Subject: Three-compartment lunch box

Hello,

We sell lunch bags to people who eat at work, and they keep asking for a box to go inside. Please design a single-portion lunch box with a lid and three compartments: a main dish and two sides, kept apart. We expect to sell 200,000 a year.

It must slide into our bag, which measures 255 x 185 x 80 mm inside, and weigh no more than 500 g empty. It should hold at least 550 ml of food. People want to see the food without opening the lid.

Food goes in warm, up to 70 °C, and the box must still be comfortable to hold. Our buyers have no microwave at work, so it need not go in one. Curry and tomato must not leave stains or smells. The box has to come apart by hand for washing, in a machine at 70 °C, and meet the EU food-contact rules (1935/2004).

Sauce must not leak into the bag when the box lies on its side. Opening and closing should never need more than 30 N from a finger, and the lid must still come off after warm food has cooled under it. Someone will lean a hand on the lid, say 100 N. We want three years of working days from it, about 1,500 openings.

The factory cost should stay under 4.50 euros, complete. Our own factory makes kitchenware. It assembles by hand and has no gluing or welding line, and we don't want to buy one for this product.

Could you send us a design with your reasons?

Kind regards,
Marta Lindqvist
Product buyer

**Design reasoning**

**What the bag, the food and the finger ask**

Three load cases settle most of the design.
- A hand leans on the lid with 100 N.
- A finger works the closure with 30 N at most.
- Food cools under a tight lid. Air shut in at 70 °C and cooled to 20 °C loses about 15 kPa. Over the 0.0265 m² inside the seal that is about 390 N, and condensing steam adds to it, so something must let air in.

**1. Steel for the food, plastic for the hand**

Compartments moulded straight into a plastic box would be cheapest, but curry stains plastic and the wall would be as warm as the food. So the food lies in a stainless tray that hangs in a separate shell. No microwave is needed, so steel is allowed. There is about 13 mm of air under the wells and over 7 mm beside them.

A steel shell would also work, but not at 500 g. Its floor and walls are about 60,700 mm². In 0.4 mm steel that is 192 g, against 99 g in 1.8 mm polypropylene (PP). The box would go from 443 g to about 536 g. The shell is PP.

Two stacked tiers would need a second seal and closure within the bag's 80 mm. Three wells side by side need one of each.

**2. Three wells in one pressing**

The tray is 304 steel, 0.4 mm thick. A long front well and two back wells are 37 mm deep, with lands between them that are 8 mm wide over their rounded edges. A mean area of about 17,440 mm² x 37 mm gives 645 ml up to the lands. The lands lie 4 mm below the flange, so food filled level with them stays off the seal.

The walls lean 8 degrees and the floor radius is 10 mm. The entry bends and the bend at the foot of the stepped rim are 1.6 mm inside, four sheet thicknesses. A foot of 1.2 mm would have only three; the larger bend moves the wells in by 0.5 mm and costs about 10 ml. The edge is rolled under into a 2 mm bead, which hides the cut edge and centres the tray on the shell's rim with about 0.5 mm of play. Without a grip, the tray would have to be lifted by its lands, among the food, or tipped out. So the shell's flange has a finger notch 5.5 mm deep in the middle of each long side, where a fingertip pushes the tray up by its bead.

**3. A clear lid with a tough rim**

A one-piece clear lid would have to take knocks and latch wear. Styrene-acrylonitrile (SAN) is too brittle for that, and polycarbonate costs more. The cost limit decides for a 2 mm SAN window in a PP frame. SAN bears about 85 °C, enough for the wash.

The two resins don't weld to each other, and the factory has no welding line. Six 1 mm barbs in the frame snap under the window's bevelled edge. Their 45 degree backs centre the window and let it be pressed out for washing.

The leaning hand must not crush the seal. The outer rib of the window's seal channel therefore ends 0.2 mm above the tray. The lid sinks 0.3 mm from its latched height and then rests on steel.

**4. A seal that a finger can close**

A solid silicone strip 3 mm wide, squeezed by 20%, needs about 2 MPa x 3 mm x 630 mm x 0.2 = 750 N. That is 125 N at each of six latches, far above 30 N. A lip that bends needs an estimated 18 N wet and 32 N dry for the whole ring.

The lip slopes at 30 degrees and points inward, so sauce presses it tighter. The gasket is 6.4 mm high when free and is squeezed by 1.3 mm. A 30 mm stretch of lip is thinned to 0.6 mm. It should let air in at about 1.5 kPa, leaving 1.5 kPa x 0.0265 m² = 40 N on the lid.

**5. Six equal latches**

Two clips on the ends would be cheaper, but they would leave 223 mm between them. Six latches stand at most 106 mm apart in a straight line. The bow of an evenly loaded strip grows with the fourth power of its span, so two clips would let the rim bow some 20 times as far. All six latches are alike and come from one tool.

A 1.5 mm bead under each latch drops into a groove in the frame. Measured from the hinge, the catch is 0.9 mm deep, and 0.6 mm with the lid pressed onto its stop. If the upright leg alone gave the full 1.5 mm, it would turn 1.5 / 12.7 = 0.12 rad over its free 14 mm. The strain would be 1.25 x 0.12 / 14 = 1.1%. That is close to what ABS bears, but easy for PP, so the latches are PP.

**6. A hinge without pins**

Metal pins would add 1.2 million parts a year and their fitting. Instead, each latch has two 3 mm stubs that snap up into 3.3 mm seats under the shell's flange. A rigid hook closes 1.3 mm of each seat's mouth, and a plain post bends aside to let the stub pass. A flat on the stub cuts that bend from 1.0 to 0.6 mm while the latch stands upright.

When shut, the latch's ears meet pads after 0.1 mm, before the stubs take up their 0.15 mm. The pads therefore take the lid's upward push, not the stubs. Open, a latch rests on its stop at 106 degrees, clear of the lid's path.

**Making 200,000 a year**

- Shell: injection moulded PP, with 1.5 degrees of draft. Blades through slots in the flange form the hooks, and the hinge seats are drilled to size. The sprue is cut off in a 3 mm dimple, clear of the table.
- Tray: blanked from coil, drawn twice with a bright anneal between, trimmed, polished and curled. One draw would thin the sheet to an estimated 0.6 of its thickness at the worst place.
- Frame: injection moulded PP. The 2.2 mm skirt nearly matches the 2.5 mm top, so the ring shrinks evenly. The slots that form the barbs are hidden by the latches.
- Window: injection moulded SAN in a polished cavity, with its edge gate under the frame.
- Gasket: compression moulded platinum-cured silicone, parted away from the lip.
- Latch: injection moulded PP, eight cavities in a row with one shared slide.
- Bought in: only steel coil, resins and silicone. There are no screws, pins or springs.

**Assembly by hand**

1. Press the window up into the frame in a fixture until the barbs snap.
2. Push the gasket into its channel, without stretching or twisting it.
3. Snap the six latches, held upright, into the empty shell from below. Swing them open.
4. Drop in the tray and lay on the lid.
5. Close the latches in opposite pairs. Leak-test samples.

**Check against the email**

The relief valve, the gentler latch bead and the notch covers named below are not yet in the model that follows. All three hold up its release, as does the buyer's answer on the lands.

- Bag, 255 x 185 x 80 mm: met, 229 x 164 x 70 mm over the shut latches.
- 500 g: met, 443 g.
- 550 ml: met, 645 ml to the lands.
- Foods kept apart: met for a level box. Missed for liquids when it tilts, because the lands have no seal. Question for the buyer: is that enough? If not, a seal over the lands must be worked out that still lets air into and out of every well. It costs more latch force, for which the gentler bead must leave room.
- Food visible: met, the frame ends 15.5 mm in from the outline and the wells start at 17 mm.
- No stains or smells: met by the steel tray; to be tested on window and gasket.
- 70 °C food and wash: met by the materials' limits (about 85 °C for SAN, 100 °C for PP, 200 °C for silicone), but missed for shutting the lid on steaming food.
- Comfortable to hold: to be tested, but missed at the finger notches, where a fingertip can touch the tray's warm steel bead even with the lid shut. Bare steel near 70 °C can burn, so the frame's skirt needs a tab that covers each notch.
- Comes apart by hand: tray and gasket, met. Window: to be tested. Snapping it in past all six barbs at once takes an estimated 380 N, so a hand must free and refit it barb by barb, at about 63 N each going in. If that proves too stiff, the barbs must be lower.
- Food-contact rules: to be tested.
- No leak on its side: to be tested. The squeeze is 20% on nominal sizes, at the low end for a seal, and tolerances can reduce it. Their sum over shell, tray, gasket, window, frame and latch must be worked out, and the lip made taller if too little is left. A box tipped while it still steams may push sauce out through the relief valve, so it must first stand level until it has vented. The email grants no such wait, so the valve needs a baffle against sauce, still to be worked out.
- 30 N finger: missed narrowly in one case. Estimates are 14 to 20 N to shut and up to 28 N to open, but the first latch may need 31 N on a sticky surface. The back of the latch's bead needs a gentler slope, to be worked out and tried, both on sticky latches and on a full box in the bag, for the latch will then hold less firmly.
- Lid comes off after cooling: to be tested. The estimated 40 N is about 20 N when one edge is lifted first; if it is more, the thin stretch of lip must be thinner still.
- 100 N hand: to be tested. The estimate is about 30 MPa in the window, half of what SAN bears briefly.
- 1,500 openings: to be tested.
- No gluing or welding: met.
- 4.50 euros: not costed. SAN, one latch tool and the pinless hinge serve it, but parts, tools and labour must be added up before release.
- 200,000 a year: not shown. Cycle times for moulds, presses and hand assembly are still to be worked out.

Other weak spots: the hinge posts are slender and strain by an estimated 3 to 3.5% once, at fitting. Nothing relieves overpressure, so steaming food must cool a little before the lid goes on. If it doesn't, hot sauce may spurt out as a latch opens. The window needs a silicone relief valve near a corner, where its hole weakens the panel least under a leaning hand. It must be tested to open before the pressure can spurt sauce or spring a latch, and yet hold sauce with the box on its side; it adds a part to make and wash. A try-out must confirm the tray's bends and its two draws.

design.py (build123d, millimetres) builds the pieces and their assembly, and ends with product, the parts list, where each made piece names the folder of its shop programs. Its other words: bodies: what moves as one, the first standing still; joins: how the copies of a body hold; joints: a tree, each at 0 in the pose drawn; after: joints that move first; holds_by: the pair that keeps a setting, or hand, or load; lifts_off: kept on by its weight, or free to be pulled out; stops: copies that meet at the end of a range; order: each copy with the way it comes from, and how far; show: about six seconds of the product at work; comes_out: pulls right out; limbs: a latch, tab or flap that bends as part of its piece; carries: the load of its use; yearly: how many are made in a year; spec: the ratings, loads, sizes and flows of such a product; turn: leaves its place by turning.

FILE: design.py
"""Lunch box: a three-well steel tray in a plastic shell, under a framed window lid with six latches."""
from math import radians, tan

from build123d import *


# Outline of lid and flange. Every inset is measured inward from it.
LENGTH, WIDTH, CORNER = 223, 158, 49
WALL, ROOT = 1.8, 0.5  # the shell's wall; radius of inside corners
SHUT_OFF = 3  # draft of the mould's blades, where steel shuts on steel

# Shell
SHELL_INSET, SHELL_DRAFT, SHELL_ROUND = 7, 1.5, 6
FLANGE_BOTTOM, FLANGE_TOP, FLANGE_ROUND = 51.5, 53.5, 0.5
RIM_INSET, RIM_WALL = 6.6, 1.4  # rim that carries the tray, under the gasket
GUIDE_PLAY, GUIDE_WALL, GUIDE_TOP, GUIDE_LENGTH = 0.3, 1.2, 58.5, 24  # ribs that centre the lid by its skirt
FOOT_INSET, FOOT_WIDTH, FOOT_HEIGHT = 20, 2, 0.8  # foot ring
DIMPLE_D, DIMPLE_DEPTH = 10, 3  # the sprue is cut off in this dimple, clear of the table
NOTCH_RADIUS, NOTCH_DEPTH = 16, 5.5  # finger notches in the flange; the tray is pushed up by its bead

# Hinges
LATCH_PITCH, HINGE_INSET, HINGE_Z = 83, 3.6, 48.5
STUB_D, STUB_LENGTH, SEAT_D, SIDE_PLAY = 3, 4.5, 3.3, 0.3
POST_WIDTH, POST_BOTTOM, CHEEK_BOTTOM, LUG_DRAFT = 3, 43.5, 44.5, 1
HOOK, STUB_FLAT = 1.3, 0.4  # the cheek's hook under the stub, and the flat that eases the stub past it
PAD_WIDTH, PAD_PLAY = 2, 0.1  # a shut latch pulls its ears against these pads, which spares the stubs
# Open stop: the latch's heel meets the wall as its tail meets a rib, which spares stubs and posts.
TAIL_REACH, TAIL_DROP, TAIL_ROOT, TAIL_TIP = 2.6, 0.3, 2.8, 0.8
STOP_INSET, STOP_WALL, STOP_HEIGHT, STOP_LENGTH = 3.15, 1.4, 1.8, 24

# Tray
SHEET, TRAY_TOP = 0.4, 57.5
CURL_INSET, CURL_RADIUS, CURL_ANGLE = 5.1, 1, 300  # the edge is rolled under into a closed bead
STEP_INSET, STEP_DEPTH, STEP_ROUND = 13, 4, 1.6  # stepped rim: the lands lie below the flange
WELL_INSET, WELL_DEPTH, WELL_DRAFT = 17, 37, 8
WELL_CORNER, ENTRY_ROUND, FLOOR_ROUND = 15, 2, 10
LAND, ARCH_RADIUS, ARCH_APEX = 8, 245, 12
TOOL_MARGIN = 110  # the drawing tool's reach past the outline

# Frame: an angle section, whose top lies flat on the window's ledge
FRAME_WIDTH, FRAME_BOTTOM, FRAME_TOP, FRAME_WALL = 15.5, 55, 67.5, 2.5
FRAME_ROUND, FRAME_INNER_ROUND, SKIRT_DRAFT = 3, 1.5, 1.5
BARB, BARB_LENGTH, BARB_LEAD = 1, 12, 3.5  # barbs with 45 degree backs; the window presses out for washing
LEDGE_TOP = FRAME_TOP - FRAME_WALL
SKIRT_WALL = 2.2  # nearly as thick as the top, so that the ring shrinks evenly and stays flat
SKIRT_INSET = 2.5  # the skirt's inner face, under the top

# Window
BORDER_TOP, PANEL_INSET, PANEL_RISE, LID_WALL = 67, 23, 1.5, 2
WINDOW_PLAY, WINDOW_ROUND, WINDOW_BEVEL = 0.6, 0.5, 0.5  # a side, for the frame's shrinkage and for frost
CHANNEL_INSET, CHANNEL_WIDTH, CHANNEL_DEPTH, CHANNEL_RIB, CHANNEL_TOP = 5.7, 3.5, 2.5, 1.2, 62.5  # channel for the gasket
STOP_GAP = 0.2  # the channel's outer rib stands so far above the tray, and stops the lid
WINDOW_INSET, LEDGE_BOTTOM = SKIRT_INSET + WINDOW_PLAY, LEDGE_TOP - LID_WALL
BARB_Z = LEDGE_BOTTOM + WINDOW_BEVEL - BARB  # a barb's crest; its back bears on the window's bevel and centres it

# Gasket: drawn as moulded and seated in its channel, so its lip reaches into the tray by all of the squeeze
GASKET_BACK, GASKET_PLAY, SQUEEZE = 3, 0.1, 1.5
LIP_ROOT, LIP_TIP, LIP_REACH, LIP_SLOPE = 1.7, 0.7, 4.5, 30  # so flat a lip slides on dry steel too
GASKET_GRIP, GRIP_DEPTH = 0.3, 1.1  # a barbed rib on each side grips the channel
VENT_LENGTH, VENT_ROOT, VENT_LIP = 30, 1.1, 0.7  # a thin stretch of the lip lifts and lets air in as warm food cools
LIP_Z = TRAY_TOP - SQUEEZE
GASKET_HEIGHT = CHANNEL_TOP - LIP_Z

# Latch
LATCH_WIDTH, LATCH_WALL, LATCH_GAP, LATCH_REACH = 34, 2.5, 0.4, 15.5
LATCH_BEND, LATCH_CORNER, LATCH_EDGE = 2.5, 3, 0.8
EAR_WIDTH, EAR_RADIUS, EAR_TOP = 3, 2, 2.7
NAIL_DEPTH, NAIL_HEIGHT = 2.2, 1.4  # bevel under the tip, for a thumbnail
BEAD_INSET, BEAD_HEIGHT, BEAD_WIDTH, BEAD_LENGTH = 10, 1.5, 3, 24  # the catch
BEAD_BACK, BEAD_LEAD = 57, 45  # slopes of its faces; the back stands at 37 degrees to the latch's swing
GROOVE_PLAY = 0.2  # round the bead, in the frame
LATCH_SWING = 106
LATCH_FLEX, FLEX_Z = 8, 10  # the upright leg bows over its whole height; here it turns about its middle

# A latch's station lies on the outline, on the floor: x along the side, y inward.
STATIONS = [
    Location((-LATCH_PITCH / 2, -WIDTH / 2, 0), 0),
    Location((LATCH_PITCH / 2, -WIDTH / 2, 0), 0),
    Location((LENGTH / 2, 0, 0), 90),
    Location((LATCH_PITCH / 2, WIDTH / 2, 0), 180),
    Location((-LATCH_PITCH / 2, WIDTH / 2, 0), 180),
    Location((-LENGTH / 2, 0, 0), 270),
]
HINGES = [station * Pos(0, HINGE_INSET, HINGE_Z) for station in STATIONS]
POST_X = LATCH_WIDTH / 2 + SIDE_PLAY + POST_WIDTH / 2
POSTS = [station * Pos(side * POST_X, 0, 0) for station in STATIONS for side in (-1, 1)]
SECTION = Plane.YZ.shift_origin((0, -WIDTH / 2, 0))  # sections of the rings are drawn as (inset, height)
OUTLINE = RectangleRounded(LENGTH, WIDTH, CORNER).wire()


def outline(inset):
    return RectangleRounded(LENGTH - 2 * inset, WIDTH - 2 * inset, CORNER - inset)


def lean(height, angle):
    return height * tan(radians(angle))


def profile(*corners):
    """Adds to the sketch a closed section through corners (x, y) or (x, y, radius)."""
    face = Face(Wire.make_polygon([corner[:2] for corner in corners]))
    for x, y, radius in (corner for corner in corners if len(corner) == 3):
        face = face.fillet_2d(radius, [face.vertices().sort_by_distance((x, y, 0))[0]])
    add(face)


def hinge_lug():
    """A springy post, and a cheek on the wall whose rigid hook reaches under a latch's stub."""
    front, back, seat = HINGE_INSET - SEAT_D / 2, HINGE_INSET + SEAT_D / 2, HINGE_Z - SEAT_D / 2
    hook, root = back - HOOK, SHELL_INSET + WALL / 2
    with BuildPart() as lug:
        with BuildSketch(Plane.YZ):
            profile((0, FLANGE_BOTTOM + 1), (0, FLANGE_BOTTOM), (0.1, POST_BOTTOM), (front - 0.7, POST_BOTTOM),
                    (front - 0.05, seat - 1), (front + 0.05, FLANGE_BOTTOM, 2 * ROOT), (back, FLANGE_BOTTOM), (back, HINGE_Z),
                    (hook, HINGE_Z), (hook, seat - 0.4), (back + 0.3, CHEEK_BOTTOM), (root, CHEEK_BOTTOM), (root, FLANGE_BOTTOM + 1))
            with Locations((HINGE_INSET, HINGE_Z)):
                Circle(SEAT_D / 2, mode=Mode.SUBTRACT)
        extrude(amount=POST_WIDTH / 2, both=True)
        draft(lug.faces().filter_by(Axis.X), Plane.XY.offset(FLANGE_BOTTOM), -LUG_DRAFT)
    return lug.part


def hook_slot(bottom):
    """The tapered slot through the flange by which a cheek's hook is moulded."""
    taper = 2 * lean(FLANGE_TOP - HINGE_Z, SHUT_OFF)
    with BuildPart() as slot:
        with BuildSketch(Plane.XY.offset(FLANGE_TOP)):
            with Locations((0, HINGE_INSET + SEAT_D / 2 - HOOK / 2 - 0.05)):
                Rectangle(POST_WIDTH + 0.2 + taper, HOOK + 0.1 + taper)
        extrude(amount=bottom - FLANGE_TOP, taper=SHUT_OFF)
    return slot.part


def rib(length, *corners):
    """A straight rib at a station, from the corners of its section."""
    with BuildPart() as solid:
        with BuildSketch(Plane.YZ):
            profile(*corners)
        extrude(amount=length / 2, both=True)
    return solid.part


def make_shell():
    low = SHELL_INSET + lean(FLANGE_BOTTOM - FOOT_HEIGHT, SHELL_DRAFT)
    floor_top, floor_inset = FOOT_HEIGHT + WALL, FOOT_INSET + 2 * FOOT_WIDTH
    rim_top, foot_in = TRAY_TOP - SHEET, FOOT_INSET + FOOT_WIDTH
    stop, stop_low, pad_low = STOP_INSET - STOP_WALL, FLANGE_BOTTOM - STOP_HEIGHT, HINGE_Z + EAR_RADIUS + PAD_PLAY
    guide, guide_in = SKIRT_WALL + GUIDE_PLAY, SKIRT_WALL + GUIDE_PLAY + GUIDE_WALL
    with BuildPart() as shell:
        with BuildSketch(SECTION):  # flange, wall, foot ring and rim
            profile((0, FLANGE_TOP, FLANGE_ROUND), (0, FLANGE_BOTTOM), (SHELL_INSET, FLANGE_BOTTOM, ROOT),
                    (low, FOOT_HEIGHT, SHELL_ROUND), (FOOT_INSET, FOOT_HEIGHT, ROOT), (FOOT_INSET + 0.4, 0),
                    (foot_in - 0.4, 0), (foot_in, FOOT_HEIGHT, ROOT), (floor_inset, FOOT_HEIGHT), (floor_inset, floor_top),
                    (low + WALL, floor_top, SHELL_ROUND - WALL), (SHELL_INSET + WALL, FLANGE_BOTTOM),
                    (RIM_INSET + RIM_WALL, rim_top, ROOT), (RIM_INSET, rim_top, ROOT), (RIM_INSET - 0.1, FLANGE_TOP, ROOT))
        sweep(path=OUTLINE)
        with BuildSketch(Plane.XY.offset(FOOT_HEIGHT)):  # floor
            outline(floor_inset)
        extrude(amount=WALL)
        with Locations((0, 0, floor_top + DIMPLE_DEPTH / 2)):  # dimple
            Cone(DIMPLE_D / 2 + 1, 1, DIMPLE_DEPTH)
        with Locations((0, 0, FOOT_HEIGHT + DIMPLE_DEPTH / 2)):
            Cone(DIMPLE_D / 2, 0, DIMPLE_DEPTH, mode=Mode.SUBTRACT)
        notch_y = WIDTH / 2 + NOTCH_RADIUS - NOTCH_DEPTH
        with Locations((0, -notch_y, FLANGE_TOP), (0, notch_y, FLANGE_TOP)):  # finger notches
            Cylinder(NOTCH_RADIUS, 3 * (FLANGE_TOP - FLANGE_BOTTOM), mode=Mode.SUBTRACT)
        with Locations(*STATIONS):
            add(rib(GUIDE_LENGTH, (guide - 1, FLANGE_TOP - 1), (guide - 1, FLANGE_TOP), (guide - 0.05, FLANGE_TOP, ROOT),  # guide
                    (guide + 0.05, GUIDE_TOP - 1.2), (guide + 0.7, GUIDE_TOP), (guide_in - 0.1, GUIDE_TOP),
                    (guide_in, FLANGE_TOP, ROOT), (guide_in + 1, FLANGE_TOP), (guide_in + 1, FLANGE_TOP - 1)))
            add(rib(STOP_LENGTH, (stop - 0.1, FLANGE_BOTTOM), (stop, stop_low, 0.3), (STOP_INSET, stop_low, 0.3),  # open stop
                    (STOP_INSET + 0.05, FLANGE_BOTTOM)))
            with Locations(*[(side * (LATCH_WIDTH - EAR_WIDTH) / 2, HINGE_INSET, pad_low) for side in (-1, 1)]):  # pads
                Box(EAR_WIDTH - 1, PAD_WIDTH, FLANGE_BOTTOM - pad_low, align=(Align.CENTER, Align.CENTER, Align.MIN))
        with Locations(*POSTS):
            add(hinge_lug())
            add(hook_slot(HINGE_Z), mode=Mode.SUBTRACT)
    return shell.part


def tray_form(under):
    """The solid above the tray's top face (under = 0), or above its underside (under = SHEET), with a wide flat flange."""
    flange, lands = Plane.XY.offset(TRAY_TOP - under), Plane.XY.offset(TRAY_TOP - STEP_DEPTH - under)
    wider, arch = lean(under, 45 - WELL_DRAFT / 2), Pos(0, ARCH_APEX - ARCH_RADIUS)
    with BuildSketch(flange) as step:
        outline(STEP_INSET - wider)
    with BuildSketch(lands) as wells:
        outline(WELL_INSET - wider)
        with Locations(arch):  # the arched land
            Circle(ARCH_RADIUS + LAND / 2 - wider, mode=Mode.SUBTRACT)
        Rectangle(LAND - 2 * wider, WIDTH, mode=Mode.SUBTRACT)  # the land between the back wells
        with BuildSketch():  # the front well
            outline(WELL_INSET - wider)
            with Locations(arch):
                Circle(ARCH_RADIUS - LAND / 2 + wider, mode=Mode.INTERSECT)
        fillet([v for v in wells.vertices() if abs(v.X) < LAND or abs(v.Y) < WIDTH / 2 - CORNER - 1], WELL_CORNER + wider)
    with BuildPart() as form:
        with BuildSketch(flange):
            outline(-TOOL_MARGIN)
        extrude(amount=WELL_DEPTH + under)
        for level, mouths, depth, floor_round in ((flange, step, STEP_DEPTH, STEP_ROUND), (lands, wells, WELL_DEPTH, FLOOR_ROUND)):
            extrude(mouths.sketch, amount=-depth)
            draft(form.faces().filter_by_position(Axis.Z, level.origin.Z - depth + 1, level.origin.Z - 1), level, -WELL_DRAFT)
            fillet(form.edges().group_by(Axis.Z)[0], floor_round + under)
            land = form.faces().filter_by(Plane.XY).group_by(Axis.Z)[1][0]
            fillet([mouth for wire in land.inner_wires() for mouth in wire.edges()], ENTRY_ROUND - under)
    return form.part


def drawn_tray(trim):
    """The drawn sheet, with its flat flange trimmed at an inset."""
    with BuildPart() as tray:
        add(tray_form(SHEET))
        add(tray_form(0), mode=Mode.SUBTRACT)
        with BuildSketch():
            outline(trim)
        extrude(amount=FRAME_TOP, mode=Mode.INTERSECT)
    return tray.part


def make_tray():
    with BuildPart() as tray:
        add(drawn_tray(CURL_INSET))
        with BuildSketch(SECTION):  # closed bead
            with BuildLine():
                CenterArc((CURL_INSET, TRAY_TOP - CURL_RADIUS), CURL_RADIUS - SHEET / 2, 90, CURL_ANGLE)
            trace(line_width=SHEET)
        sweep(path=OUTLINE)
    return tray.part


def barb_slot():
    """The tapered slot under a latch through which a barb of the frame is moulded."""
    depth = FRAME_TOP - BARB_Z
    taper = 2 * lean(depth, SHUT_OFF)
    with BuildPart() as slot:
        with BuildSketch(Plane.XY.offset(FRAME_TOP)):
            with Locations((0, (SKIRT_INSET + WINDOW_INSET + BARB) / 2)):
                Rectangle(BARB_LENGTH + 0.1 + taper, WINDOW_PLAY + BARB + 0.1 + taper)
        extrude(amount=-depth, taper=SHUT_OFF)
    return slot.part


def bead(play=0):
    """The catch under a latch, at a station; with play, its groove in the frame."""
    front, back, depth = BEAD_INSET - play, BEAD_INSET + BEAD_WIDTH + 3 * play, BEAD_HEIGHT + play / 2
    return rib(BEAD_LENGTH + 8 * play, (front, FRAME_TOP), (front + lean(depth, 90 - BEAD_BACK), FRAME_TOP - depth, ROOT),
               (back - lean(depth, 90 - BEAD_LEAD), FRAME_TOP - depth, ROOT), (back, FRAME_TOP))


def make_frame():
    tip = WINDOW_INSET + BARB
    with BuildPart() as frame:
        with BuildSketch(SECTION):  # skirt and top
            profile((0, FRAME_BOTTOM), (lean(FRAME_TOP - FRAME_BOTTOM, SKIRT_DRAFT), FRAME_TOP, FRAME_ROUND),
                    (FRAME_WIDTH - 0.1, FRAME_TOP, FRAME_INNER_ROUND), (FRAME_WIDTH, LEDGE_TOP),
                    (SKIRT_INSET, LEDGE_TOP, ROOT), (SKIRT_WALL, FRAME_BOTTOM))
        sweep(path=OUTLINE)
        with Locations(*STATIONS):
            add(barb_slot(), mode=Mode.SUBTRACT)
            add(rib(BARB_LENGTH, (SKIRT_WALL, BARB_Z + tip - SKIRT_WALL), (SKIRT_WALL, BARB_Z - BARB_LEAD),
                    (tip, BARB_Z - 0.4), (tip, BARB_Z)))
            add(bead(GROOVE_PLAY), mode=Mode.SUBTRACT)
    return frame.part


def make_window():
    border, panel, middle = BORDER_TOP - LID_WALL, BORDER_TOP + PANEL_RISE, PANEL_INSET + 3 * LID_WALL
    riser, channel_in = FRAME_WIDTH + WINDOW_PLAY, CHANNEL_INSET + CHANNEL_WIDTH
    stop, short = TRAY_TOP + STOP_GAP, CHANNEL_TOP - CHANNEL_DEPTH
    with BuildPart() as window:
        with BuildSketch(SECTION):  # ledge, border, step to the raised panel, and the channel below
            profile((WINDOW_INSET + WINDOW_BEVEL, LEDGE_BOTTOM), (WINDOW_INSET, LEDGE_BOTTOM + WINDOW_BEVEL),
                    (WINDOW_INSET, LEDGE_TOP, WINDOW_ROUND), (riser, LEDGE_TOP, ROOT), (riser + 0.1, BORDER_TOP, 1),
                    (PANEL_INSET - 0.3, BORDER_TOP, ROOT), (PANEL_INSET + 0.3, panel, 1),
                    (middle, panel), (middle, panel - LID_WALL),
                    (PANEL_INSET + LID_WALL, panel - LID_WALL, ROOT), (PANEL_INSET + 1.2, border, 1.2),
                    (riser + LID_WALL, border, ROOT), (riser + LID_WALL - 0.4, LEDGE_BOTTOM, 1.5),
                    (channel_in + CHANNEL_RIB + 0.1, LEDGE_BOTTOM, ROOT), (channel_in + CHANNEL_RIB, short, 0.3),
                    (channel_in + 0.05, short, 0.3), (channel_in, CHANNEL_TOP, ROOT),
                    (CHANNEL_INSET, CHANNEL_TOP, ROOT), (CHANNEL_INSET - 0.05, stop, 0.3),
                    (CHANNEL_INSET - CHANNEL_RIB + 0.05, stop, 0.3), (CHANNEL_INSET - CHANNEL_RIB - 0.05, LEDGE_BOTTOM, ROOT))
        sweep(path=OUTLINE)
        with BuildSketch(Plane.XY.offset(panel)):  # raised panel
            outline(middle)
        extrude(amount=-LID_WALL)
    return window.part


def make_gasket():
    """Built with its lip on z = 0. The lip points inward, so that the contents press it tighter."""
    outer, inner = CHANNEL_INSET + GASKET_PLAY, CHANNEL_INSET + CHANNEL_WIDTH - GASKET_PLAY
    back, crest, grip = GASKET_HEIGHT - GASKET_BACK, GASKET_HEIGHT - GRIP_DEPTH, GASKET_PLAY + GASKET_GRIP
    neck, vent, tip = outer + LIP_ROOT, outer + VENT_ROOT, outer + LIP_REACH
    with BuildPart() as gasket:
        with BuildSketch(SECTION):
            profile((outer, GASKET_HEIGHT, ROOT), (outer - grip, crest), (outer, crest - grip), (outer, lean(LIP_REACH, LIP_SLOPE)),
                    (tip, 0, 0.25), (tip + LIP_TIP / 2, LIP_TIP, 0.25), (neck, back, 0.2), (inner, back),
                    (inner, crest - grip), (inner + grip, crest), (inner, GASKET_HEIGHT, ROOT))
        sweep(path=OUTLINE)
        with Locations((0, -WIDTH / 2, VENT_LIP)):  # vent
            add(rib(VENT_LENGTH, (vent, back - VENT_LIP), (vent, lean(tip - vent, LIP_SLOPE)), (tip + 1, -lean(1, LIP_SLOPE)),
                    (tip + 1, back - VENT_LIP)), mode=Mode.SUBTRACT)
    return gasket.part


def make_latch():
    """Built about its hinge axis, x; y points into the box."""
    inner, under = -HINGE_INSET - LATCH_GAP, FRAME_TOP - HINGE_Z
    outer, top, tip = inner - LATCH_WALL, under + LATCH_WALL, LATCH_REACH - HINGE_INSET
    with BuildPart() as latch:
        with BuildSketch(Plane.YZ):
            profile((outer, -EAR_RADIUS), (outer, top, LATCH_BEND + LATCH_WALL), (tip, top), (tip, under),
                    (inner, under, LATCH_BEND), (inner, -EAR_RADIUS))
        extrude(amount=LATCH_WIDTH / 2, both=True)
        fillet(latch.edges().filter_by(Axis.Z).group_by(Axis.Y)[-1], LATCH_CORNER)
        front = latch.faces().sort_by(Axis.Y)[0]
        fillet(front.edges().sort_by(Axis.Z)[:-1], LATCH_EDGE)  # runs on round the top leg
        with BuildSketch(Plane.YZ):  # bevel
            profile((tip - NAIL_DEPTH, under), (tip, under), (tip, under + NAIL_HEIGHT))
        extrude(amount=LATCH_WIDTH / 2, both=True, mode=Mode.SUBTRACT)
        with BuildSketch(Plane.YZ):  # tail, between the ears
            profile((inner - 1, -EAR_RADIUS), (inner - 1, EAR_RADIUS), (inner, EAR_RADIUS), (inner, TAIL_ROOT - EAR_RADIUS, 1),
                    (TAIL_REACH, -TAIL_DROP, 0.3), (TAIL_REACH - 0.2, -TAIL_DROP - TAIL_TIP, 0.3), (1, -EAR_RADIUS, 1))
        extrude(amount=LATCH_WIDTH / 2 - EAR_WIDTH, both=True)
        for side in (-1, 1):
            end = Plane.YZ.offset(side * LATCH_WIDTH / 2)
            with BuildSketch(end):  # ear
                Circle(EAR_RADIUS)
                profile((0, -EAR_RADIUS), (0, EAR_RADIUS), (-1.5, EAR_RADIUS), (inner, EAR_TOP), (inner, -EAR_RADIUS))
            extrude(amount=-side * EAR_WIDTH)
            with BuildSketch(end):  # stub
                Circle(STUB_D / 2)
                with Locations((STUB_D / 2, 0)):  # its flat passes the hook only while the latch stands upright
                    Rectangle(2 * STUB_FLAT, STUB_D, mode=Mode.SUBTRACT)
            extrude(amount=side * STUB_LENGTH)
        stub_ends = latch.edges().group_by(Axis.X)
        chamfer(stub_ends[0] + stub_ends[-1], 0.3)
        with Locations((0, -HINGE_INSET, -HINGE_Z)):
            add(bead())
    return latch.part

if __name__ == "__main__":
    latch = make_latch()
    assembly = Compound(children=[
        Location((0, 0, 0)) * make_shell(),  # Shell-1
        Location((0, 0, 0)) * make_tray(),  # Tray-1
        Location((0, 0, 0)) * make_frame(),  # Frame-1
        Location((0, 0, 0)) * make_window(),  # Window-1
        Location((0, 0, LIP_Z)) * make_gasket(),  # Gasket-1
        *[hinge * latch for hinge in HINGES],  # Latch
    ])

UP, DOWN, LID_LIFT, TRAY_LIFT = [0, 0, 1], [0, 0, -1], 100, 50
PIVOTS = {n: {"at": list(hinge.position), "axis": list(hinge.x_axis.direction)} for n, hinge in enumerate(HINGES, 1)}
LEG_ROOT = Pos(0, -HINGE_INSET - LATCH_GAP - LATCH_WALL / 2, FLEX_Z)
LEG_BOX = [[-LATCH_WIDTH, -LATCH_REACH, FLEX_Z], [LATCH_WIDTH, LATCH_REACH, FRAME_TOP]]
FLEXED = {f"leg {n}": LATCH_FLEX for n in PIVOTS}
OPEN = {f"latch {n}": LATCH_SWING for n in PIVOTS}

product = {
    "name": "Three-compartment lunch box",
    "yearly": 200000,

    "pieces": {
        "Shell": {"folder": "shell", "material": "PP", "finish": "#3a6890 plastic"},
        "Tray": {"folder": "tray", "material": "stainless steel 304", "finish": "stainless steel"},
        "Frame": {"folder": "frame", "material": "PP", "finish": "#e06a4c plastic"},
        "Window": {"folder": "window", "material": "SAN", "finish": "clear"},
        "Gasket": {"folder": "gasket", "material": "silicone", "finish": "grey silicone"},
        "Latch": {"folder": "latch", "material": "PP", "finish": "#e06a4c plastic"},
    },
    "bodies": {
        "shell": ["Shell-1"],
        "tray": ["Tray-1"],
        "lid": ["Frame-1", "Window-1", "Gasket-1"],
        **{f"latch {n}": [f"Latch-{n}"] for n in PIVOTS},
    },
    "joins": [
        ["Window-1", "Frame-1", "snap"],
        ["Gasket-1", "Window-1", "press"],  # by its ribs; it pulls out for washing
        *[[f"Latch-{n}", "Shell-1", "snap"] for n in PIVOTS],  # the stubs snap into their seats and turn there
    ],
    "joints": [
        # One pull or push both bends the leg, by the bead's ramps, and swings the latch; here it bends first
        *[{"name": f"latch {n}", "type": "hinge", "on": "shell", "moves": f"latch {n}", **pivot, "range": [0, LATCH_SWING],
           "after": {f"leg {n}": LATCH_FLEX}, "holds_by": [f"leg {n}", "Frame-1"]} for n, pivot in PIVOTS.items()],
        # Unlatched, the lid stands 1.2 higher on its gasket
        {"name": "lid", "type": "slide", "on": "shell", "moves": "lid", "at": [0, 0, FRAME_TOP], "axis": UP,
         "range": [0, LID_LIFT], "after": OPEN, "lifts_off": True, "comes_out": True},
        {"name": "tray", "type": "slide", "on": "shell", "moves": "tray", "at": [0, 0, TRAY_TOP], "axis": UP,
         "range": [0, TRAY_LIFT], "after": {**OPEN, "lid": LID_LIFT}, "lifts_off": True, "comes_out": True},
    ],
    "limbs": [{"name": f"leg {n}", "of": f"Latch-{n}", "box": LEG_BOX, "at": list((hinge * LEG_ROOT).position),
               "axis": PIVOTS[n]["axis"], "range": [0, LATCH_FLEX]} for n, hinge in enumerate(HINGES, 1)],
    "stops": [
        *[{"joint": f"latch {n}", "at": 0, "between": [f"Latch-{n}", "Frame-1"]} for n in PIVOTS],
        *[{"joint": f"latch {n}", "at": LATCH_SWING, "between": [f"Latch-{n}", "Shell-1"]} for n in PIVOTS],
        {"joint": "lid", "at": 0, "between": ["Gasket-1", "Tray-1"]},
        {"joint": "tray", "at": 0, "between": ["Tray-1", "Shell-1"]},
    ],
    "order": [
        {"put": ["Shell-1"]},
        {"put": ["Tray-1"], "from": UP, "travel": TRAY_LIFT},
        {"group": "lid", "steps": [
            {"put": ["Frame-1"]},
            {"put": ["Window-1"], "from": DOWN, "travel": 20},
            {"put": ["Gasket-1"], "from": DOWN, "travel": 15},
        ]},
        {"put": ["@lid"], "from": UP, "travel": 20},
        # The maker snaps the latches upright into the empty shell, swings them open, and shuts them last;
        # here each goes in open and is shut in one step
        *[{"put": [f"Latch-{n}"], "turn": {**pivot, "angle": 90}, "from": DOWN, "travel": 12} for n, pivot in PIVOTS.items()],
    ],
    "show": [
        {"move": FLEXED, "seconds": 0.2},
        {"move": OPEN, "seconds": 1},
        {"move": {"lid": LID_LIFT}, "seconds": 1.1},
        {"move": {"tray": TRAY_LIFT}, "seconds": 0.8},
        {"move": {"tray": 0}, "seconds": 0.8},
        {"move": {"lid": 0}, "seconds": 1.1},
        {"move": dict.fromkeys(OPEN, 0), "seconds": 1},
        {"move": dict.fromkeys(FLEXED, 0), "seconds": 0.2},
    ],
    "carries": [{"on": ["Tray-1"], "newtons": 10}],
    "spec": {"size": [228, 165, 70], "grams": 443, "loads": [
        {"joint": "latch 1", "newtons": 30},  # a finger
        {"on": "Window-1", "newtons": 100, "way": DOWN, "at": [0, 0, BORDER_TOP + PANEL_RISE]},  # a hand on the lid
    ]},
}
